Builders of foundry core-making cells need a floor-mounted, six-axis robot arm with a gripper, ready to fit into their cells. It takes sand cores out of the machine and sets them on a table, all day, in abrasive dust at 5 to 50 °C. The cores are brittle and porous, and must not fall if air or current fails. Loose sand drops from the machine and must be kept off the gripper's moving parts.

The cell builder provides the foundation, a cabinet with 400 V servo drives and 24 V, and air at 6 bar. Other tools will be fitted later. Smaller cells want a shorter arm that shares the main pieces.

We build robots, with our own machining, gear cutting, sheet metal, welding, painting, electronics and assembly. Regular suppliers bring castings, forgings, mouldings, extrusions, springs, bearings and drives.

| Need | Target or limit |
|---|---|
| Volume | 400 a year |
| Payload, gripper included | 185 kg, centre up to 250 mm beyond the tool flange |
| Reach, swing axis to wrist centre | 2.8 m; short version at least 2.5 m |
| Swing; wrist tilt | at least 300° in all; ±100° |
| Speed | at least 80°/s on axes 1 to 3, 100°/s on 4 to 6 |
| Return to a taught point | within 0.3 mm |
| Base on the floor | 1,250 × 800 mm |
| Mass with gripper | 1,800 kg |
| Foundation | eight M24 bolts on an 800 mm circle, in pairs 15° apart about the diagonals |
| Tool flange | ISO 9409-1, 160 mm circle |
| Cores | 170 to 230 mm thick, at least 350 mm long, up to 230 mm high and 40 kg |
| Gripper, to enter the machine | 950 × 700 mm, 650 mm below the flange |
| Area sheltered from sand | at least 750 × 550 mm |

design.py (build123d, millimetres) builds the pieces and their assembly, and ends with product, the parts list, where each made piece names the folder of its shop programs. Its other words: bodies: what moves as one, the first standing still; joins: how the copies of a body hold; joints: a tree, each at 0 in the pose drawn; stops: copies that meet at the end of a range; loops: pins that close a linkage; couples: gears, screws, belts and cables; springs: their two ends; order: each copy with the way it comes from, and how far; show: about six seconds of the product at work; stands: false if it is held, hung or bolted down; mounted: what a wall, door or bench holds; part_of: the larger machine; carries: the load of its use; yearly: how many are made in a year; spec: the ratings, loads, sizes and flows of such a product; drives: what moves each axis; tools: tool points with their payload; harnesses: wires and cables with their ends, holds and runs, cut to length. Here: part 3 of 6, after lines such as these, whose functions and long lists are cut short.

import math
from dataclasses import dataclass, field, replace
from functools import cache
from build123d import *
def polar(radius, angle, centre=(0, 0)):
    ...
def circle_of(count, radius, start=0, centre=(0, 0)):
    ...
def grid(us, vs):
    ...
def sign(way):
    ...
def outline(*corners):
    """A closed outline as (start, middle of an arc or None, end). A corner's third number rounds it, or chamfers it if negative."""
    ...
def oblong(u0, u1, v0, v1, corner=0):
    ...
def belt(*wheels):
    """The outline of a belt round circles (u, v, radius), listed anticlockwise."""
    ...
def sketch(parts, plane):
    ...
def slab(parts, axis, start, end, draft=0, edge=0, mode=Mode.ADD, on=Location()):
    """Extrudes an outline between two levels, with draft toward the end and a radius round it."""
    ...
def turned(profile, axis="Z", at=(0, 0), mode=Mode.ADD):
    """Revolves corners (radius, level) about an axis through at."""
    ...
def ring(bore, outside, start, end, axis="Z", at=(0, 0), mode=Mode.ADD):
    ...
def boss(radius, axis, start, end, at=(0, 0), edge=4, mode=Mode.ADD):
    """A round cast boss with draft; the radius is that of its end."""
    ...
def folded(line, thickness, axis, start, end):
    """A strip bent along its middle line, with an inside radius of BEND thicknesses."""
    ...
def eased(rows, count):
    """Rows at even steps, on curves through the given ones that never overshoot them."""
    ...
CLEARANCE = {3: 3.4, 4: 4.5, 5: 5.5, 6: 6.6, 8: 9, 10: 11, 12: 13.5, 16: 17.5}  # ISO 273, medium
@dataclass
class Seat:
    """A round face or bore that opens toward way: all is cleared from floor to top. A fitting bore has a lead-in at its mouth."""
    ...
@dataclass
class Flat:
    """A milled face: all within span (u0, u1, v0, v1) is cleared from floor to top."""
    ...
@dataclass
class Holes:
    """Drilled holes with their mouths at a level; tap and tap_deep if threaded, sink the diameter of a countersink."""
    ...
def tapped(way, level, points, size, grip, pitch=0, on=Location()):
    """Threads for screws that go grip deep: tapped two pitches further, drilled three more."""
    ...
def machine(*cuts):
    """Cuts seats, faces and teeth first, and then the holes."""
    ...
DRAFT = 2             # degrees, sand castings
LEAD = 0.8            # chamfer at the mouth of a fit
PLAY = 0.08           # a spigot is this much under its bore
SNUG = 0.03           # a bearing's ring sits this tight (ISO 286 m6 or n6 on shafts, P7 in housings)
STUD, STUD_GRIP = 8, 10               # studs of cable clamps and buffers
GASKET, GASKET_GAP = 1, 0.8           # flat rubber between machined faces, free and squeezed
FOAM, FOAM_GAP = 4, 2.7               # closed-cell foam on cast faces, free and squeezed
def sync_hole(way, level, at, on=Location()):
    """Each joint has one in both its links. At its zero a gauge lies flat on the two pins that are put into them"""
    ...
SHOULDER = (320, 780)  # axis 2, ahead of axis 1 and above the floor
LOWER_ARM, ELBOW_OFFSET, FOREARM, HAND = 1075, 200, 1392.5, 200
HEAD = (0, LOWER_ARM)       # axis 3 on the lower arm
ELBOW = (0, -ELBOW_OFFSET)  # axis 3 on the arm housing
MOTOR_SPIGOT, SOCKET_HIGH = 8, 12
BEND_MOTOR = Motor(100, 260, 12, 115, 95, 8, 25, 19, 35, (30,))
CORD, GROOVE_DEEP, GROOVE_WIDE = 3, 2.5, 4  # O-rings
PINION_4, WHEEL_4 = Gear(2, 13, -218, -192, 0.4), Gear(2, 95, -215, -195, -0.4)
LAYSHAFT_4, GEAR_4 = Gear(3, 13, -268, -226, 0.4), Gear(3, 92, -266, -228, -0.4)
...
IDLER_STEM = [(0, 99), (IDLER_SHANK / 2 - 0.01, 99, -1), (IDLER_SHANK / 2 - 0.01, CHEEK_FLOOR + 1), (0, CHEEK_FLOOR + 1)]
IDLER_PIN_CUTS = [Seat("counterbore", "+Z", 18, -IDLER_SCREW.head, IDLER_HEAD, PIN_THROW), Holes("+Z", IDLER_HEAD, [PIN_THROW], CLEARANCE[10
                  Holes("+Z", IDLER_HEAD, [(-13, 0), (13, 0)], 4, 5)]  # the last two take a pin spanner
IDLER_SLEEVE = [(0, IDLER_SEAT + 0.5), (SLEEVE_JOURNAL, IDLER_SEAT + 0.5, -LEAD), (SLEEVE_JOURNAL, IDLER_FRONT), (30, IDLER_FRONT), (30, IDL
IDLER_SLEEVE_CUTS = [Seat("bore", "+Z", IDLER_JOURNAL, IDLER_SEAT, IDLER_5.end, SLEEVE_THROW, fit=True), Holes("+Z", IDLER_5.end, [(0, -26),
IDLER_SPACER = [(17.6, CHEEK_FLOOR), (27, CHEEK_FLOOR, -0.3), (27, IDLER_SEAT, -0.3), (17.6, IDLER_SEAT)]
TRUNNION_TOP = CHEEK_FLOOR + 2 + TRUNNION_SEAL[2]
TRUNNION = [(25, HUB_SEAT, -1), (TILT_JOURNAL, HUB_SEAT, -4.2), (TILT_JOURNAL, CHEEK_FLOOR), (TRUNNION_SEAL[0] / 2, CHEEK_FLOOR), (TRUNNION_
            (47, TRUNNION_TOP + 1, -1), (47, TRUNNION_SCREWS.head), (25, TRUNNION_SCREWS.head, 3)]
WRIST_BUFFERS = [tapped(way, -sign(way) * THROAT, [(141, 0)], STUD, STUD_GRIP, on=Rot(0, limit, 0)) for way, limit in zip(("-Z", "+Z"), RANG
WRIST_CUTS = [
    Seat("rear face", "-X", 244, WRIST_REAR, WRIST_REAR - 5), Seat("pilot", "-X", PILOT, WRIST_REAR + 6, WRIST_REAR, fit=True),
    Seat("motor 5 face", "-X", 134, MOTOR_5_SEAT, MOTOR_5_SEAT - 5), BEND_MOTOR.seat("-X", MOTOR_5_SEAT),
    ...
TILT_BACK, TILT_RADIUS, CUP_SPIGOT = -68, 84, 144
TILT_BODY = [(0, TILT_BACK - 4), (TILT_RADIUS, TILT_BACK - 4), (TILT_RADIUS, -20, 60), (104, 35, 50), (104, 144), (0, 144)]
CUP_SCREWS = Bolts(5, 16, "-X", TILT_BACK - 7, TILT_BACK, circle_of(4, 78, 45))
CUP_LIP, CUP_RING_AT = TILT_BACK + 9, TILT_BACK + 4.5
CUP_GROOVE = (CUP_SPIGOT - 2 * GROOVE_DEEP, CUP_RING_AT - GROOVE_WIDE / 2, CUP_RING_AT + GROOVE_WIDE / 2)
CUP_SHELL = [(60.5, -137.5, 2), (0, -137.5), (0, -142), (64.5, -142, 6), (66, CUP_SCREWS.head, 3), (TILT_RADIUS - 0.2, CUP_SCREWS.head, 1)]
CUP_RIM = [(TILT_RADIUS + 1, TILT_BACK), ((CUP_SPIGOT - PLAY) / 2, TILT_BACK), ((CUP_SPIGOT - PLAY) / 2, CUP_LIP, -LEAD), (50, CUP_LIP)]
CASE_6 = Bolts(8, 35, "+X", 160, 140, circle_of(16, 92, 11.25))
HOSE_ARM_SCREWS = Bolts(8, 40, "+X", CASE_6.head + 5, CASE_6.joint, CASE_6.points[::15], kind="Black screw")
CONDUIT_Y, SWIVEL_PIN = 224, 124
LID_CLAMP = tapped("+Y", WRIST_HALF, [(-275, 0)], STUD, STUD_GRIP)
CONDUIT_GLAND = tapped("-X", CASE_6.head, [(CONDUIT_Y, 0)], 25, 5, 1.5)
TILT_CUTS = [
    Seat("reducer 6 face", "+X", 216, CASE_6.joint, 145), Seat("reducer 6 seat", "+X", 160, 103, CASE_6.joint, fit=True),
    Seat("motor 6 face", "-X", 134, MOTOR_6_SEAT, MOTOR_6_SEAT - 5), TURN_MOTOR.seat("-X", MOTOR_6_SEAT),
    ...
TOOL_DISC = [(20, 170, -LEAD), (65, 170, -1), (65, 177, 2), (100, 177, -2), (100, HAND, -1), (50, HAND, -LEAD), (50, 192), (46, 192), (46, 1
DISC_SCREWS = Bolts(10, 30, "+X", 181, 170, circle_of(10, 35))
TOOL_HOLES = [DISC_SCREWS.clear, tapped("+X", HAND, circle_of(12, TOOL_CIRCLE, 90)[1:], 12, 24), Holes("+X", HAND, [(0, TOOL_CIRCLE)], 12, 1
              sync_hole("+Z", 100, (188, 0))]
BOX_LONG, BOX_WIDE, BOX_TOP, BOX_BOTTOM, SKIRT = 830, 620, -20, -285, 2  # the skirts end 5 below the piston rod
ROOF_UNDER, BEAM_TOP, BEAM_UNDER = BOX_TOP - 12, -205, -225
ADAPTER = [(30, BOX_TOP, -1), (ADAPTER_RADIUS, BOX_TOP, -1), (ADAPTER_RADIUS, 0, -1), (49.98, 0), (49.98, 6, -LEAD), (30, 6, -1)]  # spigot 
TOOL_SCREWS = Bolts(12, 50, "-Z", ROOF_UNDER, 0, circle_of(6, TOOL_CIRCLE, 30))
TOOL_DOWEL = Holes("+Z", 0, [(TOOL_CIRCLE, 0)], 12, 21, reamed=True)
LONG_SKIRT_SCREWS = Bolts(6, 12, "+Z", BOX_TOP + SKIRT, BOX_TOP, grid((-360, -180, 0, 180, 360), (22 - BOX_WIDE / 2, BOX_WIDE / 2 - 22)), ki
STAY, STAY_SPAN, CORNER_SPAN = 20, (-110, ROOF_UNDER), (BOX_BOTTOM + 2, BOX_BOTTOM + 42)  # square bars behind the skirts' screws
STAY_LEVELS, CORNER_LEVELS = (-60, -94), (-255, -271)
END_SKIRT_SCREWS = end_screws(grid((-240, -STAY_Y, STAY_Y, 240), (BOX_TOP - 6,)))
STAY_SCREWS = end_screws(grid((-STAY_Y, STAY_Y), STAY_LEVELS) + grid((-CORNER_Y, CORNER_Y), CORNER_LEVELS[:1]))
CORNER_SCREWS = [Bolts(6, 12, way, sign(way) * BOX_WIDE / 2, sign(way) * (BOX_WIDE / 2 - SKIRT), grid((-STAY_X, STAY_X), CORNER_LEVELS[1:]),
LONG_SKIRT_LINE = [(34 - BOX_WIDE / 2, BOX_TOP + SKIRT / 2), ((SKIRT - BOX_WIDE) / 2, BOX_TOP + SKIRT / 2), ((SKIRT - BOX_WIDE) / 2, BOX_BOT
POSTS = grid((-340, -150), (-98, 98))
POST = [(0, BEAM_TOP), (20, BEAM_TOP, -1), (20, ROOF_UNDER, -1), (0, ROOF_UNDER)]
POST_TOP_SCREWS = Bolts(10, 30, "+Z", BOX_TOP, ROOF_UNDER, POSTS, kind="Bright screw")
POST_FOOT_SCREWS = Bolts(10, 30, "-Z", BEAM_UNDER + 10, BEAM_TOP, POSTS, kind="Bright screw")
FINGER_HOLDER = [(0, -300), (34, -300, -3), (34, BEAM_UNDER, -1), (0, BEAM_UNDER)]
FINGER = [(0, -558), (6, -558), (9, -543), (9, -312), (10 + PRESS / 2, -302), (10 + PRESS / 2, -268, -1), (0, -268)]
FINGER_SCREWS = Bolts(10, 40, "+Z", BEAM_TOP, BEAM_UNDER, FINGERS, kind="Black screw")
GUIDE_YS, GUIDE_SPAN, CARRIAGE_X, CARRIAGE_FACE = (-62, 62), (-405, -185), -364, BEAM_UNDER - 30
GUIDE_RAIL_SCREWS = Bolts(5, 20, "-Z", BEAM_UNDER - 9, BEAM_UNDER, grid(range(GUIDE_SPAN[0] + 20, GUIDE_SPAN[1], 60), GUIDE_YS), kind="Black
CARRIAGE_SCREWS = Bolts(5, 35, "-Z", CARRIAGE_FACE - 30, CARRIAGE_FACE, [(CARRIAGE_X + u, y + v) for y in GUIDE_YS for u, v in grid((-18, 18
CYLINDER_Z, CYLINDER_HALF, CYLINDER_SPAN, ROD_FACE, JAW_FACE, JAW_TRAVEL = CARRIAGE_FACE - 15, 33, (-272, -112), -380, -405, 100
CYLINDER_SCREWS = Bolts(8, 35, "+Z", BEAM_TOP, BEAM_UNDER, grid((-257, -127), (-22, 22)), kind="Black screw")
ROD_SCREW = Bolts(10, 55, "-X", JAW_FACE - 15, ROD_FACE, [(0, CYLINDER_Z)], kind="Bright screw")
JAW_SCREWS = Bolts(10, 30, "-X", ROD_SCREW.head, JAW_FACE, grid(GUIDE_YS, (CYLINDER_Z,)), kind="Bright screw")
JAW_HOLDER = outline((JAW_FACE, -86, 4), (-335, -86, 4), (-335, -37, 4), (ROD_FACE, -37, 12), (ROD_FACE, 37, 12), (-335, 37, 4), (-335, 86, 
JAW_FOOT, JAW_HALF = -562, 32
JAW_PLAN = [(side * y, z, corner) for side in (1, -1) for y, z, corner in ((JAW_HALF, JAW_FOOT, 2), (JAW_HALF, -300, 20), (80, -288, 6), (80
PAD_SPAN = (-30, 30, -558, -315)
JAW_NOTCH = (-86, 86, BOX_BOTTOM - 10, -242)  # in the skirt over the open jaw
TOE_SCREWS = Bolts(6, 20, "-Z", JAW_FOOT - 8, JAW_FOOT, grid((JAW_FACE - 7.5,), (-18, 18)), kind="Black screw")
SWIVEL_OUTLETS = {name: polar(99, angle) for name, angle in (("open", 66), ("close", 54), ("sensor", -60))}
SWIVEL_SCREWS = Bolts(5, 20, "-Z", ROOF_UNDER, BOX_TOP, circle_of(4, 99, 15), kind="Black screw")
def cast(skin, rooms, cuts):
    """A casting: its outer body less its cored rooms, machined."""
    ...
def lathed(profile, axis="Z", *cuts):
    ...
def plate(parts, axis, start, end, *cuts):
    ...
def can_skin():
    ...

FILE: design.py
@cache
def can_rooms():
    with BuildPart() as room:
        inside = CAN_RADIUS - CAN_WALL
        turned([(0, CAN_REAR - 40), (inside, CAN_REAR - 40), (inside, 60), (inside + 2, 80), (inside + 2, 293, 20), (153, 310, 10), (153, SPRING_SEAT, 2), (84, SPRING_SEAT, 2), (82, SPRING_SEAT - 9, 3),
                (55, SPRING_SEAT - 9), (55, CAN_NOSE + 40), (0, CAN_NOSE + 40)], "X")
    return [room.part]


LID_PLAN = outline(*[(*polar(202, diagonal + side * 16), 40) for diagonal in (45, 135, 225, 315) for side in (-1, 1)])
TRUNNION_D = PIVOT_BUSH[0] - 0.06


def make_balancer_housing():
    with BuildPart() as part:
        add(cast(can_skin(), can_rooms(), CAN_CUTS))
        for side in (-1, 1):
            r, root, end = TRUNNION_D / 2, side * TRUNNION_ROOT, side * TRUNNION_END
            turned([(0, end), (r, end, -LEAD), (r, root), (45, root), (45, end + side * 5), (0, end + side * 5)], "Y", mode=Mode.SUBTRACT)
    return part.part


def make_balancer_lid():
    return plate(LID_PLAN, "X", LID_SCREWS.head, CAN_REAR, LID_SCREWS.clear, Holes("-X", LID_SCREWS.head, [(0, 0)], 130, 11), DOME_SCREWS.thread)


def make_balancer_dome():
    return lathed(DOME, "X", DOME_SCREWS.clear, BREATHER)


def make_guide_sleeve():
    return lathed(GUIDE_SLEEVE, "X", SLEEVE_SCREWS.clear)


def make_piston():
    return lathed(PISTON, "X", PISTON_SCREWS.clear)


def make_piston_rod():
    return lathed(PISTON_ROD, "X", PISTON_SCREWS.thread, ROD_THREAD)


@cache
def ear_skin():
    with BuildPart() as skin:
        side = EAR_HALF + 3
        turned([(46, -side), (62, -side, 4), (69, 0, 60), (62, side, 4), (46, side), (44, 0)], "Y", (EAR_AT, 0))
        turned([(0, ROD_END + 8), (28, ROD_END + 8), (28, EAR_AT - 55), (0, EAR_AT - 55)], "X")
    return skin.part


def make_ear():
    with BuildPart() as part:
        add(ear_skin())
        turned(EAR_SHANK, "X")
        machine(*EAR_CUTS)
    return part.part


def coil(spring):
    wire, outside, _, _, seat = spring
    with BuildPart() as part:
        ring(outside - 2 * wire, outside, 0, SPRING_SEAT - seat - PULLED)
    return part.part


def make_outer_spring():
    return coil(OUTER_SPRING)


def make_inner_spring():
    return coil(INNER_SPRING)


BRACKET_HALF = (BRACKET_OUTSIDE - BRACKET_INSIDE) / 2
BRACKET_PLAN = outline((BRACKET_FOOT + 4, -94, 3), (BRACKET_FOOT + 4, 94, 3), (25, 94, 5), (25, BRACKET_RADIUS - 3, 5), (-BRACKET_RADIUS, BRACKET_RADIUS - 3, BRACKET_RADIUS - 4),
                       (-BRACKET_RADIUS, 3 - BRACKET_RADIUS, BRACKET_RADIUS - 4), (25, 3 - BRACKET_RADIUS, 5), (25, -94, 5))
BRACKET_HOLES = Holes("-X", BRACKET_SCREWS.head - PIVOT[0], [(0, -BRACKET_SPAN), (0, BRACKET_SPAN)], CLEARANCE[16], 33)
BRACKET_CUTS = [*[Flat("side", way, (-70, 75, -105, 105), sign(way) * BRACKET_HALF, sign(way) * (BRACKET_HALF + 3)) for way in ("-Y", "+Y")],
                Flat("foot", "+X", (-25, 25, -105, 105), BRACKET_FOOT, BRACKET_FOOT + 5), Seat("bush seat", "+Y", PIVOT_BUSH[1], -PIVOT_BUSH[2] / 2 - 0.5, PIVOT_BUSH[2] / 2, fit=True),
                *[Seat("seal seat", way, PIVOT_SEAL[1], sign(way) * PIVOT_BUSH[2] / 2, sign(way) * BRACKET_HALF, fit=True) for way in ("-Y", "+Y")],
                *[Seat("spot face", "-X", 28, BRACKET_HOLES.level, 23, at) for at in BRACKET_HOLES.points], BRACKET_HOLES]


@cache
def bracket_skin():
    with BuildPart() as skin:
        for side in (-1, 1):
            slab(BRACKET_PLAN, "Y", 0, side * (BRACKET_HALF + 2.5), DRAFT)
        turned([(0, -23), (24, -23), (23, 0), (24, 23), (0, 23)], "Y", mode=Mode.SUBTRACT)
    return skin.part


def make_pivot_bracket():
    return cast(bracket_skin(), [], BRACKET_CUTS)


# ---------------------------------------------------------------- lower arm

def arm_section(z, rear, front, inner, bevel, outer, wall=0):
    """Widest at the parting, with a broad bevel at the rear of the outer side and a narrow one at its front."""
    rear, front, inner, outer, lean = rear + wall, front - wall, inner - wall, outer + wall, 0.05

    def widest(x, radius, run):
        return x, ARM_PARTING + radius * (lean - math.tan((lean + math.atan2(run, ARM_PARTING - outer - 8)) / 2)), radius

    return sketch(outline(widest(rear, 24 - wall, bevel), (rear + bevel, outer, 24 - wall / 2), (front - 14, outer, 28 - wall), widest(front, 60, 14),
                          (front - lean * (inner - ARM_PARTING), inner, 20 - wall), (rear + lean * (inner - ARM_PARTING), inner, 20 - wall)), Plane.XY.offset(z))


@cache
def arm_skin():
    with BuildPart() as head:
        turned(ARM_HEAD, "Y", HEAD)
        slab(outline(*HEAD_SLOPE), "X", -250, 250, mode=Mode.SUBTRACT)
    with BuildPart() as bowl:
        turned(ARM_BOWL, "Y", HEAD)
        slab(outline(*BOWL_LIP), "Y", -232, -350, DRAFT, mode=Mode.SUBTRACT)
    with BuildPart() as haunch:  # blends the reducer's flange into the driven leg
        turned([(150, -30), (196, -30), (202, -56, 40), (226, -82), (226, -96), (150, -96)], "Y")
        slab(oblong(-98, 146, 100, 240), "Y", -100, -20, DRAFT, mode=Mode.INTERSECT)
    with BuildPart() as skin:
        loft([arm_section(*row) for row in eased(ARM_ROWS, 26)])
        add(head.part)
        add(bowl.part, mode=Mode.SUBTRACT)
        turned([(0, -6), (198, -6), (200, -68, 12), (0, -68)], "Y")
        add(haunch.part)
        slab(oblong(-LUG_HALF, LUG_HALF, 150, 286, 10), "Y", -95, -12, 1, 4)  # lug that meets the shoulder's buffers
        wedge = [(seat.on * Pos(seat.level + sign(seat.way), 0, -radius)).position for seat in ELBOW_BUFFERS for radius in ELBOW_LUG_SPAN[::sign(seat.way)]]
        slab(outline(*[(corner.X, corner.Z, 6) for corner in wedge]), "Y", ARM_PARTING, -170, 1, 3)  # carries the elbow's buffers
        boss(78, "Y", -320, -345, edge=3)
        boss(20, "Y", -230, BOWL_THREAD.level, BOWL_THREAD.points[0], 3)
        boss(44, "Y", -300, ARM_FACE - 2, EYE, 3)
        for at in PLATE_SCREWS.points + SHELF_SCREWS.points:
            boss(14, "Y", -325, PLATE_SEAT, at, 2)
        for at in DRESS_CLAMPS.points:
            boss(13, "Y", -315, DRESS_CLAMPS.level, at, 1)
        turned([(0, -200), (30, -200), (24, FENDER_SEAT.level + 1), (0, FENDER_SEAT.level)], "X", FENDER_SEAT.points[0])
    return skin.part


@cache
def arm_rooms():
    with BuildPart() as room:
        rows = [(z, rear, front - ARCH_RIM.get(z, 0), min(inner, -54), bevel, outer) for z, rear, front, inner, bevel, outer in ARM_ROWS[1:-1]]
        loft([arm_section(*row, wall=ARM_WALL) for row in eased(rows, 20)])
        ring(0, 386, -350, -200, "Y", HEAD, Mode.SUBTRACT)
        slab(oblong(-60, 50, -295, -180, 20), "Y", -215, -246, DRAFT, 10, Mode.SUBTRACT, Pos(0, 0, LOWER_ARM) * Rot(0, sum(ELBOW_CONTACTS) / 2, 0))
        slab(outline(*DRIVEN_LEG), "X", -260, 260, mode=Mode.SUBTRACT)
        slab(outline(*FOOT_POCKET), "Y", SLOT_Y[0] + 2, -318, edge=20)
        slab(oblong(*PIN_WEB), "Y", -330, -250, DRAFT, mode=Mode.SUBTRACT)
        slab(outline(*SLOT_ARCH), "X", -260, 260)
        slab(oblong(-35, 62, 322, 632, 45), "Y", -240, -40)
        slab(oblong(68, 122, -320, -262, 20), "Z", 820, 1035)
        slab(outline((68, 860), (68, 995, 18), (178, 1020, 10), (160, 960), (120, 860)), "Y", -316, -236)
        turned([(0, -30), (116, -30, 8), (120, -66, 8), (140, -90), (0, -90)], "Y")
        for radius, start, end in ((40, -330, BALANCER_Y - EAR_GAP + 3), (32, -50, BALANCER_Y + EAR_GAP - 3)):
            boss(radius, "Y", start, end, EYE, mode=Mode.SUBTRACT)
        ring(0, 36, -370, BALANCER_Y, "Y", EYE)
        boss(72, "Y", -330, -298, mode=Mode.SUBTRACT)
        ring(0, 98, -370, -290, "Y")
        for seat in (INNER_CLAMP, UPPER_CLAMP):
            boss(15, "Y", -330, seat.level, seat.points[0], 2, Mode.SUBTRACT)
    return [room.part]


def make_lower_arm():
    return cast(arm_skin(), arm_rooms(), ARM_CUTS)


PLATE_HOLES = [Holes("-Y", PLATE_SCREWS.head, PLATE_SCREWS.points + SHELF_SCREWS.points, CLEARANCE[10], 4),
               Holes("-Y", -342, [(-160, 1160), (-120, 1160), (-70, 1160), (-30, 1160)], 7, 4), Holes("-Y", PLATE_SCREWS.head, [(-55, 870), (-35, 935)], 22, 4),
               Holes("-Y", -340, [(0, 372)], 7, 4)]
HOOD_WINDOW = oblong(HOOD_X - 56, HOOD_X + 56, SHELF_Y - 23, SHELF_Y + 23, 4)
SHELF_HOLES = [SHELF_SCREWS.clear, Holes("+Z", SHELF_TOP, [(COUPLING_X, SHELF_Y)], 20.4, 6), Holes("+Z", SHELF_TOP, [(SHELF_GLAND_X, SHELF_Y)], 30, 6)]


def make_arm_plate():
    with BuildPart() as part:
        folded(PLATE_LINE, 3, "X", -200, 200)
        slab(outline(*PLATE_PLAN), "Y", -380, -320, mode=Mode.INTERSECT)
        machine(*PLATE_HOLES)
    return part.part


def make_connector_bracket():
    with BuildPart() as part:
        folded(SHELF_LINE, 5, "X", *SHELF_SPAN)
        slab(HOOD_WINDOW, "Z", SHELF_TOP - 6, SHELF_TOP + 1, mode=Mode.SUBTRACT)
        machine(*SHELF_HOLES, HOOD_SCREWS.thread)
    return part.part


PIN_LOCK = Holes("-Y", PIN_SCREW.head, [(x - EYE[0], z - EYE[1]) for x, z in PIN_SCREW.points], CLEARANCE[6], 7)


def make_ear_pin():
    return lathed(EAR_PIN, "Y", PIN_PULLER, PIN_LOCK)


SEALING_RING = [(22.6, EAR_BEARING[2] / 2), (28, EAR_BEARING[2] / 2, -0.5), (28, EAR_HALF + 0.5), (54, EAR_HALF + 0.5), (54, EAR_HALF + GROOVE_DEEP),
                (59, EAR_HALF + GROOVE_DEEP), (59, EAR_GAP - PLAY, -1), (22.6, EAR_GAP - PLAY)]


def make_sealing_ring():
    return lathed(SEALING_RING)


# ---------------------------------------------------------------- arm housing and axis 4

@cache
def housing_skin():
    with BuildPart() as skin:
        turned(BARREL, "X")
        turned(ELBOW_DRUM, "Y", ELBOW)
        (near, far), half = ELBOW_LUG_SPAN, ELBOW_LUG_HALF + 2
        for angle in ELBOW_LUG_LINES:
            line = Pos(0, 0, -ELBOW_OFFSET) * Rot(0, angle, 0)
            slab(oblong(-half, half, -far, -near, 8), "Y", -76, -212, 1, 4, on=line)
            slab(outline((-62, -222), (-24, 6 - far, 10), (24, 6 - far, 10), (62, -222)), "Y", -84, -132, DRAFT, on=line)
        slab(oblong(-11, 11, -11, 11, 10), "Z", -12, DRUM_CLAMP.level, on=DRUM_CLAMP.on)
        slab(belt(*GEAR_CASE), "X", CASE_JOINT - 4, CASE_FRONT, DRAFT, 14)
        boss(80, "X", -180, MOTOR_4_SEAT + 4, MOTOR_4_AT, 2)
        boss(38, "X", -180, -156, LAY_AT, 6)
        for at in RAIL_FEET:
            boss(22, "Z", 90, RAIL_SEAT, at)
        for at in LOAD_THREADS.points:
            boss(16, "Z", 70, LOAD_THREADS.level, at)
        slab(outline((-190, -70, 14), (-50, 0, 14), (-50, 30, 14), (-190, 8, 14)), "Y", -70, -128, DRAFT, 8)  # web between drum, barrel and gear case
    return skin.part

@cache
def housing_rooms():
    with BuildPart() as bore:
        turned([(0, -270), (68, -270), (68, -142), (94, -130, 20), (94, 150, 20), (98, 165), (98, 270), (0, 270)], "X")
        ring(0, MOTOR_4_CORE, -200, -150, "X", MOTOR_4_AT)
        slab(belt(*GEAR_ROOM), "X", -270, CASE_FLOOR, edge=5)
        for at in MOTOR_4_SCREWS.points:
            boss(9, "X", CASE_FLOOR + 1, CASE_FLOOR - 5, at, 2, Mode.SUBTRACT)
    with BuildPart() as drum:
        turned([(0, -170), (180, -170), (180, -97), (224, -97, 6), (224, -79, 8), (122, -60, 20), (112, -36, 10), (84, -36), (80, -18, 6), (36, -18), (36, 30), (0, 30)], "Y", ELBOW)
        # A wall parts the oil of axis 3 from that of axis 4
        turned([(0, -250), (102, -250), (102, 130), (120, 150), (120, 250), (0, 250)], "X", mode=Mode.SUBTRACT)
        slab(belt(*GEAR_CASE), "X", -270, CASE_FLOOR + 12, mode=Mode.SUBTRACT)
        slab(oblong(-13, 13, -13, 13, 10), "Z", -18, 2, on=DRUM_CLAMP.on, mode=Mode.SUBTRACT)
    return [bore.part, drum.part]


def make_arm_housing():
    return cast(housing_skin(), housing_rooms(), HOUSING_CUTS)


def scallops(spots, axis, start, end, radius):
    """Pockets for screw heads, open to the rim."""
    for centre, r, angle in spots:
        slab(belt((*polar(r, angle, centre), radius), (*polar(r + 40, angle, centre), radius + 8)), axis, start, end, DRAFT, mode=Mode.SUBTRACT)


@cache
def gear_cover_skin():
    with BuildPart() as skin:
        slab(belt(*GEAR_CASE), "X", CASE_JOINT + 3, COVER_BACK, DRAFT, 26)
        slab(oblong(-2, 42, -223, -140, 10), "X", CASE_JOINT + 3, COVER_BACK + 3, DRAFT, 4)
        slab(belt(*GEAR_ROOM), "X", CASE_JOINT + 4, -286, DRAFT, 14, Mode.SUBTRACT)
        ring(CAP_GASKET[0] - 1, CAP_GASKET[1] + 1, COVER_BACK - 1, COVER_BACK + FOAM_GAP, "X", mode=Mode.SUBTRACT)
        boss(38, "X", -290, -268, LAY_AT, 2)
        for at in CAP_SCREWS.points:
            boss(10, "X", -290, -278, at, 2)
        for at in GEAR_PLUGS.points:
            boss(15, "X", -290, -280, at, 2)
        scallops(GEAR_COVER_SPOTS, "X", COVER_BACK - 1, GEAR_COVER_SCREWS.head, 9)
    return skin.part


def make_gear_cover():
    return cast(gear_cover_skin(), [], GEAR_COVER_CUTS)


def gasket(outside, inside, axis, face, *holes):
    """A flat gasket on a face that looks toward -axis; holes are (points, diameter)."""
    with BuildPart() as part:
        slab(belt(*outside), axis, face, face - GASKET)
        slab(belt(*inside), axis, face, face - GASKET, mode=Mode.SUBTRACT)
        machine(*[Holes("+" + axis, face, points, d, GASKET + 1) for points, d in holes])
    return part.part


def make_cover_gasket():
    return gasket(GEAR_CASE, GEAR_ROOM, "X", CASE_JOINT, (GEAR_COVER_SCREWS.points, CLEARANCE[8]), (COVER_DOWELS, 10))


CAP_SPOTS = [((0, 0), 106, angle) for angle in CAP_ANGLES]


@cache
def cable_cap_skin():
    with BuildPart() as skin:
        turned([(0, COVER_BACK), (122, COVER_BACK), (110, CAP_BACK, 26), (0, CAP_BACK)], "X")
        slab(oblong(-33, 33, -126, -90, 10), "X", COVER_BACK, -398, DRAFT, 5)
        scallops(CAP_SPOTS, "X", CAP_BACK - 1, CAP_SCREWS.head, 13)
    return skin.part


@cache
def cable_cap_rooms():
    with BuildPart() as room:
        turned([(0, COVER_BACK + 1), (116, COVER_BACK + 1), (104, CAP_BACK + 6, 20), (0, CAP_BACK + 6)], "X")
        scallops(CAP_SPOTS, "X", CAP_BACK - 1, COVER_BACK + 2, 19)
        slab(oblong(-24, 24, CAP_WALL[0], -80, 2), "X", COVER_BACK + 1, -390)
        slab(oblong(-40, 40, -130, CAP_WALL[0]), "X", COVER_BACK + 2, -390, mode=Mode.SUBTRACT)
    return [room.part]


CAP_CUTS = [CAP_SCREWS.clear, *CAP_SLOT]


def make_cable_cap():
    return cast(cable_cap_skin(), cable_cap_rooms(), CAP_CUTS)


def make_cap_gasket():
    with BuildPart() as part:
        ring(*CAP_GASKET, COVER_BACK, COVER_BACK + FOAM, "X")
    return part.part


@cache
def tube_skin():
    with BuildPart() as skin:
        turned([(0, COVER_BACK), *TUBE_JOURNALS[1:], *front_flange(TUBE_END)[:-1], (0, TUBE_END + 5)], "X")
        slab(oblong(270, 525, -40, 40, 20), "Y", -70, HATCH_FACE, 8, 3)
        slab(oblong(*HATCH_RECESS, 20), "Y", HATCH_FACE - 1, HATCH_FACE + FOAM_GAP, DRAFT, mode=Mode.SUBTRACT)
    return skin.part


@cache
def tube_rooms():
    with BuildPart() as room:
        turned([(0, COVER_BACK - 50), (34, COVER_BACK - 50), (34, -140, 30), (53, -60, 30), (53, 215, 20), (83, 268, 20), (83, TUBE_END - 56, 20),
                (TUBE_BORE, TUBE_END - 42, 20), (TUBE_BORE, TUBE_END + 50), (0, TUBE_END + 50)], "X")
        slab(oblong(280, 510, -34, 34, 15), "Y", -90, TUBE_CLAMP_SCREW.joint, mode=Mode.SUBTRACT)
        slab(HATCH_OPENING, "Y", -60, -120, DRAFT)
    return [room.part]


def key_seat(key, axis):
    """The round-ended seat of a key in a shaft: on +Z of a shaft along X, on +X of one along Z."""
    wide, _, start, end, radius, deep = key
    ends = [(start + wide / 2, 0), (end - wide / 2, 0)]
    slab(belt(*[(*(p if axis == "X" else p[::-1]), wide / 2) for p in ends]), "Z" if axis == "X" else "X", radius - deep, radius + 1, mode=Mode.SUBTRACT)


def keyway_top(key):
    return key[4] - key[5] + key[1] + 0.3


def make_tube_shaft():
    with BuildPart() as part:
        add(cast(tube_skin(), tube_rooms(), TUBE_HOLES))
        ring(NUT_RELIEF[0], NUT_THREAD + 1, *NUT_RELIEF[1:], "X", mode=Mode.SUBTRACT)
        key_seat(TUBE_KEY, "X")
        key_seat(TAB_SLOT, "X")
    return part.part


TUBE_HOLES = [TUBE_SCREWS.clear, HATCH_SCREWS.thread, TUBE_CLAMP_SCREW.clear, dowel_hole("+X", TUBE_END), sync_hole("+Y", TUBE_RADIUS, (246, 0))]
EXTENDER_HOLES = [TUBE_SCREWS.thread, EXTENDER_SCREWS.clear, dowel_hole("-X", TUBE_END), dowel_hole("+X", TUBE_END + EXTENDER)]
EXTENDER_WAIST = [(FLANGE_RADIUS, TUBE_END + 48, 8), (TUBE_RADIUS, TUBE_END + 56, 10)]
EXTENDER_CORE = [(TUBE_BORE, TUBE_END + EXTENDER - 42), (83, TUBE_END + EXTENDER - 56, 20), (83, TUBE_END + 76, 20), (TUBE_BORE, TUBE_END + 62)]
EXTENDER_PROFILE = [*EXTENDER_SOCKET, *EXTENDER_WAIST, *front_flange(TUBE_END + EXTENDER), *EXTENDER_CORE]


def make_hatch():
    return plate(oblong(*HATCH_SPAN, 16), "Y", HATCH_SCREWS.head, HATCH_FACE, HATCH_SCREWS.clear)


def make_hatch_gasket():
    x0, x1, z0, z1 = HATCH_RECESS
    return plate(oblong(x0 + 0.5, x1 - 0.5, z0 + 0.5, z1 - 0.5, 20), "Y", HATCH_FACE, HATCH_FACE + FOAM)


def make_clamp_pad():
    return plate(oblong(CLAMP_PAD_X - 28, CLAMP_PAD_X + 28, -28, 28, 6), "Y", TUBE_CLAMP_SCREW.head, HATCH_FACE, TUBE_CLAMP_SCREW.clear)


def make_extender():
    return lathed(EXTENDER_PROFILE, "X", *EXTENDER_HOLES)


def geared(blank, gear, key=None, *cuts):
    with BuildPart() as part:
        turned(blank)
        machine(gear, *cuts)
        if key:
            levels = [corner[1] for corner in blank]
            slab(oblong(0, keyway_top(key), -key[0] / 2, key[0] / 2), "Z", min(levels), max(levels), mode=Mode.SUBTRACT)
    return part.part


def make_preload_ring():
    return lathed(PRELOAD_RING)


def make_gear_4():
    return geared(GEAR_4_BLANK, GEAR_4, TUBE_KEY, GEAR_4_PULLERS, GEAR_4_WINDOWS)


def make_wheel_4():
    return geared(WHEEL_4_BLANK, WHEEL_4, LAY_KEY, WHEEL_4_WINDOWS)


def make_layshaft():
    with BuildPart() as part:
        add(geared(LAYSHAFT_BLANK, LAYSHAFT_4))
        key_seat(LAY_KEY, "Z")
    return part.part


def make_pinion_4():
    return geared(PINION_4_BLANK, PINION_4)


RAIL_HOLES = [RAIL_SCREWS.clear, VALVE_PLATE_SCREWS.clear, RAIL_CLAMPS, RAIL_SIDE_CLAMP]


def make_hose_rail():
    return plate(oblong(-RAIL_SIDE / 2, RAIL_SIDE / 2, RAIL_UNDER, RAIL_UNDER + RAIL_SIDE), "X", *RAIL_SPAN, *RAIL_HOLES)


def make_rail_spacer():
    return lathed(RAIL_SPACER)


VALVE_PLATE_THREADS = [VALVE_PLATE_SCREWS.thread, VALVE_SCREWS.thread, tapped("-Y", RAIL_SIDE / 2, REGULATORS_AT, STUD, STUD_GRIP)]


def make_valve_plate():
    return plate(oblong(-360, 215, RAIL_UNDER + 2, 290, 5), "Y", RAIL_SIDE / 2, RAIL_SIDE / 2 + 10, *VALVE_PLATE_THREADS)


# ---------------------------------------------------------------- wrist

def wrist_section(x, right, left, half, corner, wall=0):
    return sketch(oblong(right + wall, left - wall, wall - half, half - wall, corner - wall), Plane.YZ.offset(x))


@cache
def wrist_skin():
    with BuildPart() as skin:
        loft([wrist_section(*row) for row in eased(WRIST_ROWS, 10)])
        turned([(0, WRIST_REAR - 4), (FLANGE_RADIUS, WRIST_REAR - 4), (FLANGE_RADIUS, -462, 12), (104, -448), (0, -448)], "X")
        slab(belt(*GEAR_CHEEK), "Y", GEAR_JOINT - 4, -70, edge=30)
        slab(belt(*CABLE_CHEEK), "Y", CABLE_JOINT + 4, 60, edge=35)
        boss(36, "Y", -90, -128, (-400, 10), 8)
        slab(outline((-440, -40, 14), (-440, -88, 30), (-320, -122, 14), (-320, -40, 14)), "Z", -20, -88, DRAFT, 9)  # rib that runs into the gear cheek
    return skin.part


@cache
def wrist_rooms():
    with BuildPart() as fork:
        slab(outline(*FORK_GAP), "Y", -FORK_HALF, FORK_HALF)
        ring(0, 112, -150, CABLE_JOINT, "Y")
        boss(24, "Y", -CHEEK_WEB, -68, IDLER_SOCKET, 8, Mode.SUBTRACT)
    with BuildPart() as inside:
        turned([(0, WRIST_REAR - 40), (83, WRIST_REAR - 40), (83, -462, 10), (98, -440, 20), (98, MOTOR_5_SEAT - 20), (30, MOTOR_5_SEAT - 20), (30, -290), (0, -290)], "X")
        loft([wrist_section(*WRIST_ROWS[1], wall=11), wrist_section(MOTOR_5_SEAT - 4, -124, 140, 113, 80, wall=11)])
        slab(outline((-305, -105, 14), (-215, -105, 14), (-172, -30, 40), (-172, 30, 40), (-215, 105, 14), (-305, 105, 14)), "Y", -100, 106, edge=12)
        slab(oblong(-300, -205, -97, 97, 25), "Y", -90, -110, edge=6)
        boss(24, "Y", -CHEEK_WEB, -68, IDLER_SOCKET, 8, Mode.SUBTRACT)
        for seat in WRIST_BUFFERS:
            x = seat.points[0][0]
            slab(oblong(x - 11, x + 11, -11, 11, 10), "Z", seat.level, seat.level - sign(seat.way) * 24, mode=Mode.SUBTRACT, on=seat.on)
        ring(0, 96, -170, -90, "Y", ANGLE_AT)
        slab(outline((-420, 40), (-340, 40), (-340, 146), (-362, 146), (-420, 84, 30)), "Z", -30, 30)
    with BuildPart() as gears:
        slab(belt(*GEAR_CHEEK_ROOM), "Y", -190, -CHEEK_WEB, edge=4)
        for radius, at, stock in ((78, ANGLE_AT, 4), (28, IDLER_SOCKET, 4), (84, (0, 0), 0)):
            boss(radius, "Y", 1 - CHEEK_WEB, -CHEEK_FLOOR - stock, at, 1, Mode.SUBTRACT)
    with BuildPart() as cable:
        slab(belt(*CABLE_CHEEK_ROOM), "Y", 200, CHEEK_WEB, edge=6)
        boss(82, "Y", CHEEK_WEB - 1, TRUNNION_TOP, edge=2, mode=Mode.SUBTRACT)
        for at in CHEEK_CLAMPS.points:
            boss(12, "Y", CHEEK_WEB - 1, CHEEK_CLAMPS.level, at, 2, Mode.SUBTRACT)
    return [fork.part, inside.part, gears.part, cable.part]


def make_wrist_housing():
    return cast(wrist_skin(), wrist_rooms(), WRIST_CUTS)


@cache
def gear_lid_skin():
    with BuildPart() as skin:
        slab(belt(*GEAR_CHEEK), "Y", GEAR_JOINT + 3, -WRIST_HALF, DRAFT, 18)
        slab(belt(*GEAR_CHEEK_ROOM), "Y", GEAR_JOINT + 4, -188, DRAFT, 3, Mode.SUBTRACT)
        turned([(0, 2 - WRIST_HALF), (82, 2 - WRIST_HALF), (86, -1 - WRIST_HALF), (0, -1 - WRIST_HALF)], "Y", mode=Mode.SUBTRACT)
        for at in WRIST_PLUGS.points:
            boss(16, "Y", -1 - WRIST_HALF, WRIST_PLUGS.level, at, 1, Mode.SUBTRACT)
            boss(14, "Y", -190, -177, at, 2)
        scallops(GEAR_LID_SPOTS, "Y", -1 - WRIST_HALF, GEAR_LID_SCREWS.head, 6.2)
    return skin.part


GEAR_LID_CUTS = [Flat("joint face", "+Y", (-375, 140, -140, 140), GEAR_JOINT - GASKET_GAP, GEAR_JOINT + 4), GEAR_LID_SCREWS.clear, WRIST_PLUGS]


def make_gear_lid():
    return cast(gear_lid_skin(), [], GEAR_LID_CUTS)


def make_lid_gasket():
    return gasket(GEAR_CHEEK, GEAR_CHEEK_ROOM, "Y", GEAR_JOINT, (GEAR_LID_SCREWS.points, CLEARANCE[6]))


@cache
def cable_lid_skin():
    with BuildPart() as skin:
        slab(belt(*CABLE_CHEEK), "Y", CABLE_JOINT - 3, WRIST_HALF, DRAFT, 16)
        slab(belt(*[(x, z, r - 4) for x, z, r in CABLE_CHEEK_ROOM]), "Y", CABLE_JOINT - 4, WRIST_HALF - 7, DRAFT, 8, Mode.SUBTRACT)
        boss(8, "Y", WRIST_HALF - 6, WRIST_HALF - 22, LID_CLAMP.points[0], 3)
        scallops(CABLE_LID_SPOTS, "Y", WRIST_HALF + 1, CABLE_LID_SCREWS.head, 7)
    return skin.part


CABLE_LID_CUTS = [Flat("joint face", "-Y", (-410, 140, -140, 140), CABLE_JOINT + GASKET_GAP, CABLE_JOINT - 4), CABLE_LID_SCREWS.clear, LID_CLAMP]


def make_cable_lid():
    return cast(cable_lid_skin(), [], CABLE_LID_CUTS)


def make_cable_lid_gasket():
    return gasket(CABLE_CHEEK, CABLE_CHEEK_ROOM, "Y", CABLE_JOINT + GASKET, (CABLE_LID_SCREWS.points, CLEARANCE[6]))


def make_gear_5():
    return geared(GEAR_5_BLANK, GEAR_5, None, *GEAR_5_HOLES)


def make_idler():
    return geared(IDLER_BLANK, IDLER_5)


def splines(tip, spline=SPLINE, play=0):
    """The corners of the straight splines, from inside the bore out to a diameter."""
    count, bore, _, wide = spline
    return [polar(side * (wide - play) / 2, 360 * k / count + 90, polar(radius, 360 * k / count)) for k in range(count)
            for radius, side in ((bore / 2 - 1, -1), (tip / 2, -1), (tip / 2, 1), (bore / 2 - 1, 1))]


def make_pinion_5():
    with BuildPart() as part:
        add(geared(PINION_5_BLANK, PINION_5))
        slab(outline(*splines(SPLINE[2])), "Z", PINION_5.start, PINION_5.end, mode=Mode.SUBTRACT)
    return part.part


def make_idler_pin():
    with BuildPart() as part:
        turned(IDLER_PIN)
        turned(IDLER_STEM, at=PIN_THROW)
        machine(*IDLER_PIN_CUTS)
    return part.part


def make_idler_sleeve():
    return lathed(IDLER_SLEEVE, "Z", *IDLER_SLEEVE_CUTS)


def make_idler_spacer():
    return lathed(IDLER_SPACER)


def make_trunnion():
    return lathed(TRUNNION, "Y", TRUNNION_SCREWS.clear)


@cache
def tilt_skin():
    with BuildPart() as skin:
        turned(TILT_BODY, "X")
        turned([(0, -105.5), (58, -105.5, 2), (61, 0), (58, 105.5, 2), (0, 105.5)], "Y")
    return skin.part


@cache
def tilt_rooms():
    with BuildPart() as room:
        turned([(0, -100), (69, -100), (69, MOTOR_6_SEAT - 4, 2), (28, MOTOR_6_SEAT - 4), (28, 82), (75, 82, 6), (75, 180), (0, 180)], "X")
    return [room.part]


def make_tilt_housing():
    return cast(tilt_skin(), tilt_rooms(), TILT_CUTS)


@cache
def motor_6_cover_skin():
    spigot = CUP_SPIGOT / 2 + 3
    return lathed([*CUP_SHELL, (TILT_RADIUS, TILT_BACK + 3), (spigot + 0.2, TILT_BACK + 3), (spigot, CUP_LIP + 3), (62.5, CUP_LIP + 3)], "X")


def make_motor_6_cover():
    with BuildPart() as part:
        add(motor_6_cover_skin())
        turned([*CUP_RIM, (50, CUP_LIP + 5), (TILT_RADIUS + 1, CUP_LIP + 5)], "X", mode=Mode.SUBTRACT)
        ring(CUP_GROOVE[0], CUP_SPIGOT, *CUP_GROOVE[1:], "X", mode=Mode.SUBTRACT)
        machine(CUP_SCREWS.clear)
    return part.part


def make_hose_arm():
    end = CONDUIT_Y + 19
    return plate(outline((81, -30, 4), (104, -30, 20), (end, -18, 12), (end, 18, 12), (104, 30, 20), (81, 30, 4)), "X", CASE_6.head, HOSE_ARM_SCREWS.head,
                 HOSE_ARM_SCREWS.clear, Holes("+X", HOSE_ARM_SCREWS.head, [(SWIVEL_PIN, 0)], 10.5, 6), CONDUIT_GLAND)


def make_tool_disc():
    return lathed(TOOL_DISC, "X", *TOOL_HOLES)


# ---------------------------------------------------------------- gripper

def make_adapter():
    return lathed(ADAPTER, "Z", TOOL_SCREWS.clear, TOOL_DOWEL)


ROOF_THREADS = [replace(LONG_SKIRT_SCREWS.thread, tap_deep=14.5), *[bolts.thread for bolts in END_SKIRT_SCREWS]]


def make_gripper_roof():
    x, y = BOX_LONG / 2 - SKIRT, BOX_WIDE / 2 - 6
    return plate(oblong(-x, x, -y, y, 4), "Z", ROOF_UNDER, BOX_TOP, TOOL_SCREWS.clear, POST_TOP_SCREWS.clear, SWIVEL_SCREWS.clear,
                 Holes("+Z", BOX_TOP, list(SWIVEL_OUTLETS.values()), 14, 13), *ROOF_THREADS)


def make_long_skirt():
    with BuildPart() as part:
        folded(LONG_SKIRT_LINE, SKIRT, "X", SKIRT - BOX_LONG / 2, BOX_LONG / 2 - SKIRT)
        machine(LONG_SKIRT_SCREWS.clear, CORNER_SCREWS[0].clear)
    return part.part


def make_end_skirt():
    bolts = END_SKIRT_SCREWS[0]
    return plate(oblong(-BOX_WIDE / 2, BOX_WIDE / 2, BOX_BOTTOM, BOX_TOP + SKIRT, 4), "X", bolts.head, bolts.joint, bolts.clear, STAY_SCREWS[0].clear)


def make_notched_skirt():
    with BuildPart() as part:
        add(make_end_skirt())
        slab(oblong(*JAW_NOTCH, 4), "X", -BOX_LONG / 2 - 1, SKIRT + 1 - BOX_LONG / 2, mode=Mode.SUBTRACT)
    return part.part


STAY_BAR = oblong(-STAY / 2, STAY / 2, -STAY / 2, STAY / 2)
STAY_THREADS = tapped("+X", STAY / 2, grid((0,), STAY_LEVELS), 6, STAY)
CORNER_THREADS = [tapped(way, STAY / 2, [(0, z)], 6, STAY) for way, z in zip(("+X", "+Y"), CORNER_LEVELS)]


def make_skirt_stay():
    return plate(STAY_BAR, "Z", *STAY_SPAN, STAY_THREADS)


def make_corner_block():
    return plate(STAY_BAR, "Z", *CORNER_SPAN, *CORNER_THREADS)


POST_THREADS = [tapped("+Z", ROOF_UNDER, [(0, 0)], 10, 20), tapped("-Z", BEAM_TOP, [(0, 0)], 10, 20)]


def make_post():
    return lathed(POST, "Z", *POST_THREADS)


BEAM_PLAN = [(x, side * y, corner) for side in (1, -1) for x, y, corner in ((-82, 192, 12), (-178, 192, 12), (-205, 124, 20), (-408, 124, 12))[::side]]
BEAM_HOLES = [*[Seat("counterbore", "-Z", 18, POST_FOOT_SCREWS.head, BEAM_UNDER, at) for at in POSTS], Holes("+Z", BEAM_TOP, POSTS, CLEARANCE[10], 21),
              FINGER_SCREWS.clear, CYLINDER_SCREWS.clear, GUIDE_RAIL_SCREWS.thread]


def make_jaw_beam():
    return plate(outline(*BEAM_PLAN), "Z", BEAM_UNDER, BEAM_TOP, *BEAM_HOLES)


HOLDER_HOLES = [tapped("+Z", BEAM_UNDER, [(0, 0)], 10, 20), Holes("-Z", -300, [(0, 0)], 20, 34, reamed=True)]


def make_finger_holder():
    return lathed(FINGER_HOLDER, "Z", *HOLDER_HOLES)


def make_finger():
    return lathed(FINGER)

JAW_HOLDER_HOLES = [CARRIAGE_SCREWS.clear, JAW_SCREWS.thread, replace(ROD_SCREW, head=JAW_FACE).clear]
JAW_HOLES = [replace(JAW_SCREWS, points=JAW_SCREWS.points + ROD_SCREW.points).clear, TOE_SCREWS.thread]


def make_jaw_holder():
    return plate(JAW_HOLDER, "Z", CARRIAGE_SCREWS.head, CARRIAGE_FACE, *JAW_HOLDER_HOLES)


def make_jaw():
    return plate(outline(*JAW_PLAN), "X", JAW_SCREWS.head, JAW_FACE, *JAW_HOLES)


def make_jaw_pad():
    return plate(oblong(*PAD_SPAN, 6), "X", JAW_FACE, JAW_FACE + 8)


def make_jaw_toe():
    return plate(oblong(JAW_SCREWS.head, JAW_FACE + 35, -JAW_HALF, JAW_HALF, 4), "Z", TOE_SCREWS.head, JAW_FOOT, TOE_SCREWS.clear)


# ---------------------------------------------------------------- bought pieces

@cache
def make_screw(kind, size, length):
    """ISO 4762 cap screw, or ISO 7380 button screw."""
    head = {3: 5.5, 4: 7, 5: 8.5, 6: 10, 8: 13, 10: 16, 12: 18, 16: 24}[size] / 2
    high = 0.55 * size if "utton" in kind else size
    crown = [(0.875 * size, 0), (0.875 * size, 0.5), (0.4 * size, high)] if "utton" in kind else [(head, 0), (head, high, -size / 10)]
    with BuildPart() as part:
        turned([(0, -length), (size / 2, -length, -0.6), (size / 2, 0), *crown, (0, high)])
        slab(outline(*circle_of(6, size * (0.35 if "utton" in kind else 0.47))), "Z", high, high * 0.45, mode=Mode.SUBTRACT)
    return part.part


def groove(radius, middle):
    """The corners of an O-ring groove in a spigot, with rising level."""
    low, high = middle - GROOVE_WIDE / 2, middle + GROOVE_WIDE / 2
    return [(radius, low), (radius - GROOVE_DEEP, low), (radius - GROOVE_DEEP, high), (radius, high)]


CARRIER_2_RING, CARRIER_3_RING, EAR_RING = 320, 125, 113


def face_groove(d, level, at=(0, 0)):
    inside = d - 2 * GROOVE_DEEP
    ring(inside, inside + 2 * GROOVE_WIDE, level, level + GROOVE_DEEP, "Y", at, Mode.SUBTRACT)


@cache
def make_o_ring(spigot):
    with BuildPart() as part:
        Torus(spigot / 2 - GROOVE_DEEP + CORD / 2, CORD / 2)
    return part.part


@cache
def make_stator(m):
    half, spigot, room = m.square / 2, (m.spigot - PLAY) / 2, round(0.3 * m.square)
    body = lambda less: outline(*[(x, y, -0.2 * m.square) for x, y in circle_of(4, (half - less) * math.sqrt(2), 45)])
    with BuildPart() as part:
        slab(body(3), "Z", m.flange, m.length - 8)
        slab(body(0), "Z", m.flange, m.outlets[0] + 20 if len(m.outlets) == 1 else 0.14 * m.length)
        slab(body(0), "Z", 0.62 * m.length, m.length, edge=6)
        for at in circle_of(4, m.pitch_circle / 2, 45):
            ring(0, 2.2 * m.screw, m.flange, m.length, at=at, mode=Mode.SUBTRACT)
        slab(oblong(-half, half, -half, half, 0.14 * m.square), "Z", 0, m.flange)
        turned([(0, -MOTOR_SPIGOT), (spigot, -MOTOR_SPIGOT, -0.5), *groove(spigot, -4.5), (spigot, 0), (0, 0)])
        for place, radius in zip(m.sockets, (10.5, 7, 7)):
            with Locations(place):
                Cylinder(radius, SOCKET_HIGH + 4, align=(Align.CENTER, Align.CENTER, Align.MAX))
        turned([(0, -MOTOR_SPIGOT), (m.shaft / 2 + 0.04, -MOTOR_SPIGOT), (m.shaft / 2 + 0.04, 24), (room, 24), (room, m.length - 10), (0, m.length - 10)], mode=Mode.SUBTRACT)
        machine(m.bolts("+Z", 0).clear)
    return part.part


@cache
def make_rotor(m):
    shaft, magnets, end = m.shaft / 2, round(0.3 * m.square) - 1, round(0.62 * m.length)
    tip = [(0, 32 - m.shaft_length), (m.shaft_bore / 2, 32 - m.shaft_length), (m.shaft_bore / 2, -m.shaft_length)] if m.shaft_bore else [(0, -m.shaft_length)]
    return lathed([*tip, (shaft, -m.shaft_length, -1), (shaft, 24.2), (magnets, 24.2), (magnets, end), (8, end), (8, m.length - 14), (0, m.length - 14)])


@cache
def make_brake(m):
    with BuildPart() as part:
        ring(16.2, 2 * round(0.3 * m.square), round(0.62 * m.length) + 0.2, round(0.78 * m.length))
    return part.part


@cache
def make_resolver(m):
    with BuildPart() as part:
        ring(16.2, 52, m.length - 34, m.length - 10)
    return part.part


def make_reducer_1_case():
    spigot = 220 - PLAY / 2
    return lathed([(176.05, 237), (220, 237, -2), (220, CASE_1.head), (260, CASE_1.head, -2), (260, RING_FACE, -1), (spigot, RING_FACE), *groove(spigot, 312), (spigot, 345, -1),
                   (188, 345), (188, 351.4), (150, 351.4), (150, 348.2), (182.05, 348.2), (182.05, 345), (176.05, 345)], "Z", CASE_1.clear)


def make_reducer_1_carrier():
    seat, shoulder = CENTRE_SEAL[1] / 2, CENTRE_SEAL_AT + CENTRE_SEAL[2]
    return lathed([(69, shoulder), (seat, shoulder), (seat, 200, -1), (185 - PLAY / 2, 200, -1), (185 - PLAY / 2, 236.8), (176, 236.8), (176, 345.2), (182, 345.2), (182, 348), (69, 348)], "Z",
                  CARRIER_1.thread, Holes("-Z", CARRIER_1.joint, [DRAIN_AT], 10, 150))


def make_centre_gear():
    pitch = MOTOR_1_OFFSET * INPUT_RATIO / (INPUT_RATIO + 1)
    return lathed([(64, 325), (68.95, 325), (68.95, 348.2), (85, 348.2), (85, 353), (pitch, 353), (pitch, 379), (135, 379), (135, 366), (64, 366)])


def make_input_gear(m, length, tip):
    """A reducer's input gear, shrunk on the shaft of motor m."""
    bore, hub, stem = (m.shaft - round(0.0012 * m.shaft, 3)) / 2, 0.74 * m.shaft, 0.5 * m.shaft
    stalk = [(stem, 24 - length), (stem, -m.shaft_length - 12), (hub, -m.shaft_length - 8)] if length > m.shaft_length + 40 else []
    return lathed([(0, -length), (tip, -length, -1), (tip, 24 - length), *stalk, (hub, -12), (bore, -12), (bore, -m.shaft_length), (0, -m.shaft_length)])


def make_reducer_2_case():
    spigot = 200 - PLAY / 2
    with BuildPart() as part:
        turned([(162.05, 2), (spigot, 2, -1), *groove(spigot, 62), (spigot, CASE_2.joint), (235, CASE_2.joint, -1), (235, 105, -1), (spigot, 105), *groove(spigot, 112), (spigot, 118, -1), (175, 118), (175, 100), (162.05, 100)], "Y", SHOULDER)
        machine(CASE_2.clear)
    return part.part


def make_reducer_2_carrier():
    with BuildPart() as part:
        turned([(30, -15), (170 - PLAY / 2, -15, -1), (170 - PLAY / 2, 1.8), (162, 1.8), (162, 100.2), (170, 100.2), (170, CARRIER_2.head), (30, CARRIER_2.head), (30, 20), (23.5, 20), (23.5, -5), (30, -5)], "Y")
        face_groove(CARRIER_2_RING, CARRIER_2.joint)
        machine(CARRIER_2.clear)
    return part.part


def make_reducer_3_case():
    spigot = 185 - PLAY / 2
    with BuildPart() as part:
        turned([(168.05, -205), (185, -205, -2), (185, CASE_3.head), (220, CASE_3.head, -2), (220, CASE_3.joint, -1), (spigot, CASE_3.joint), *groove(spigot, -125), (spigot, -105, -1), (176, -105), (176, -112), (168.05, -112)], "Y", ELBOW)
        machine(CASE_3.clear)
    return part.part


def make_reducer_3_carrier():
    with BuildPart() as part:
        turned([(23.5, -220), (175 - PLAY / 2, -220, -1), (175 - PLAY / 2, -205.2), (168, -205.2), (168, -111.8), (174, -111.8), (174, -106), (30, -106), (30, -178), (23.5, -178)], "Y", HEAD)
        face_groove(CARRIER_3_RING, CARRIER_3.joint, HEAD)
        machine(CARRIER_3.thread)
    return part.part


def make_reducer_6_case():
    spigot = 80 - PLAY / 2
    return lathed([(68, 104), (spigot, 104, -1), *groove(spigot, 130), (spigot, CASE_6.joint), (104, CASE_6.joint, -1), (104, CASE_6.head, -1), (80, CASE_6.head), (80, 165), (62.05, 165), (62.05, 110), (68, 110)], "X", CASE_6.clear)


def make_reducer_6_carrier():
    return lathed([(0, 162), (12.5, 162), (12.5, 105), (66, 105), (66, 109.8), (62, 109.8), (62, 165.2), (66, 165.2), (66, 170), (20 - PLAY / 2, 170), (20 - PLAY / 2, 176, -1), (0, 176)], "X", DISC_SCREWS.thread)


def make_angle_gear_case():
    x = ANGLE_AT[0]
    with BuildPart() as part:
        slab(outline((x + 16, -74, 6), (x + 16, 74, 6), (x - 25, 74, 30), (x - 70, 38, 20), (x - 70, -38, 20), (x - 25, -74, 30)), "Y", ANGLE_SCREWS.head, -CHEEK_FLOOR)
        ring(0, 82, ANGLE_SCREWS.head, -CHEEK_FLOOR, "Y", ANGLE_AT, Mode.SUBTRACT)
        room = BEVEL_SPAN[1] + 1
        turned([(20.04, -CHEEK_FLOOR), (52 - PLAY / 2, -CHEEK_FLOOR), (52 - PLAY / 2, -92), (51.5, -90), (51.5, 34, -3), (0, 34), (0, 22), (room, 22), (room, -24.2), (10.04, -24.2),
                (10.04, -44), (44, -44), (44, -100), (20.04, -100)], "Y", ANGLE_AT)
        ring(0, 40, x - 60, x + 60, "X", mode=Mode.SUBTRACT)
        for side in (-1, 1):
            ring(0, BEVEL_BEARING[1], x + side * BEVEL_SHOULDER, x + side * 60, "X", mode=Mode.SUBTRACT)
        machine(ANGLE_SCREWS.clear)
    return part.part


PINION_END = BEVEL_SHOULDER + BEVEL_BEARING[2] + 2


def make_angle_gear_pinion():
    """A bevel pinion, drawn as its pitch cone, on a shaft that crosses the case."""
    (toe, heel), seat, collar, bore = BEVEL_SPAN, BEVEL_BEARING[0] / 2, PINION_END - 2, INPUT_SPLINE[1] / 2
    with BuildPart() as part:
        turned([(0, -PINION_END), (15, -PINION_END), (15, -collar), (seat, -collar), (seat, -BEVEL_SHOULDER), (10, -BEVEL_SHOULDER), (10, toe), (toe / BEVEL_RATIO, toe),
                (heel / BEVEL_RATIO, heel), (seat, heel), (seat, collar), (15, collar), (15, PINION_END), (bore, PINION_END, -LEAD), (bore, toe + 2), (0, toe + 2)])
        slab(outline(*splines(INPUT_SPLINE[2], INPUT_SPLINE)), "Z", toe + 2, PINION_END, mode=Mode.SUBTRACT)
    return part.part


def make_angle_gear_coupling():
    """Its hub is shrunk on the motor's shaft."""
    flange, bore, stub = ANGLE_AT[0] - MOTOR_5_SEAT, (BEND_MOTOR.shaft - SNUG) / 2, (INPUT_SPLINE[1] - SPLINE_FLOAT) / 2
    tip, root, floor = BEVEL_SPAN[0] + 4, PINION_END + 2, flange - BEND_MOTOR.shaft_length
    with BuildPart() as part:
        turned([(0, tip), (stub, tip, -1), (stub, root), (15, root, -1), (15, flange - 10), (bore, flange - 10, -0.5), (bore, floor), (0, floor)])
        slab(outline(*splines(INPUT_SPLINE[2] - SPLINE_FLOAT, INPUT_SPLINE, SPLINE_FLOAT)), "Z", tip + 2, root)
    return part.part


def make_angle_gear_wheel():
    """The bevel wheel, drawn as its pitch cone, with the first sun on its stem."""
    toe, heel = BEVEL_SPAN
    return lathed([(0, 14), (toe, toe / BEVEL_RATIO + 0.2), (heel, heel / BEVEL_RATIO + 0.2), (heel, 24), (10, 24), (10, 44.2), (12.5, 44.2), (12.5, 70), (0, 70)])


def make_angle_gear_shaft():
    """The planet carrier."""
    with BuildPart() as part:
        core, end = (SPLINE[1] + SNUG) / 2, PINION_5.end + 4.5
        turned([(0, 72), (13, 72), (13, 44.2), (43, 44.2), (43, 99.8), (20, 99.8), (20, PINION_5.start), (core, PINION_5.start), (core, end, -1), (0, end)])
        slab(outline(*splines(SPLINE[2] - 0.4)), "Z", PINION_5.start, PINION_5.end)
        ring(CIRCLIP[0], SPLINE[2], CIRCLIP[1], CIRCLIP[2] + 0.1, mode=Mode.SUBTRACT)
    return part.part
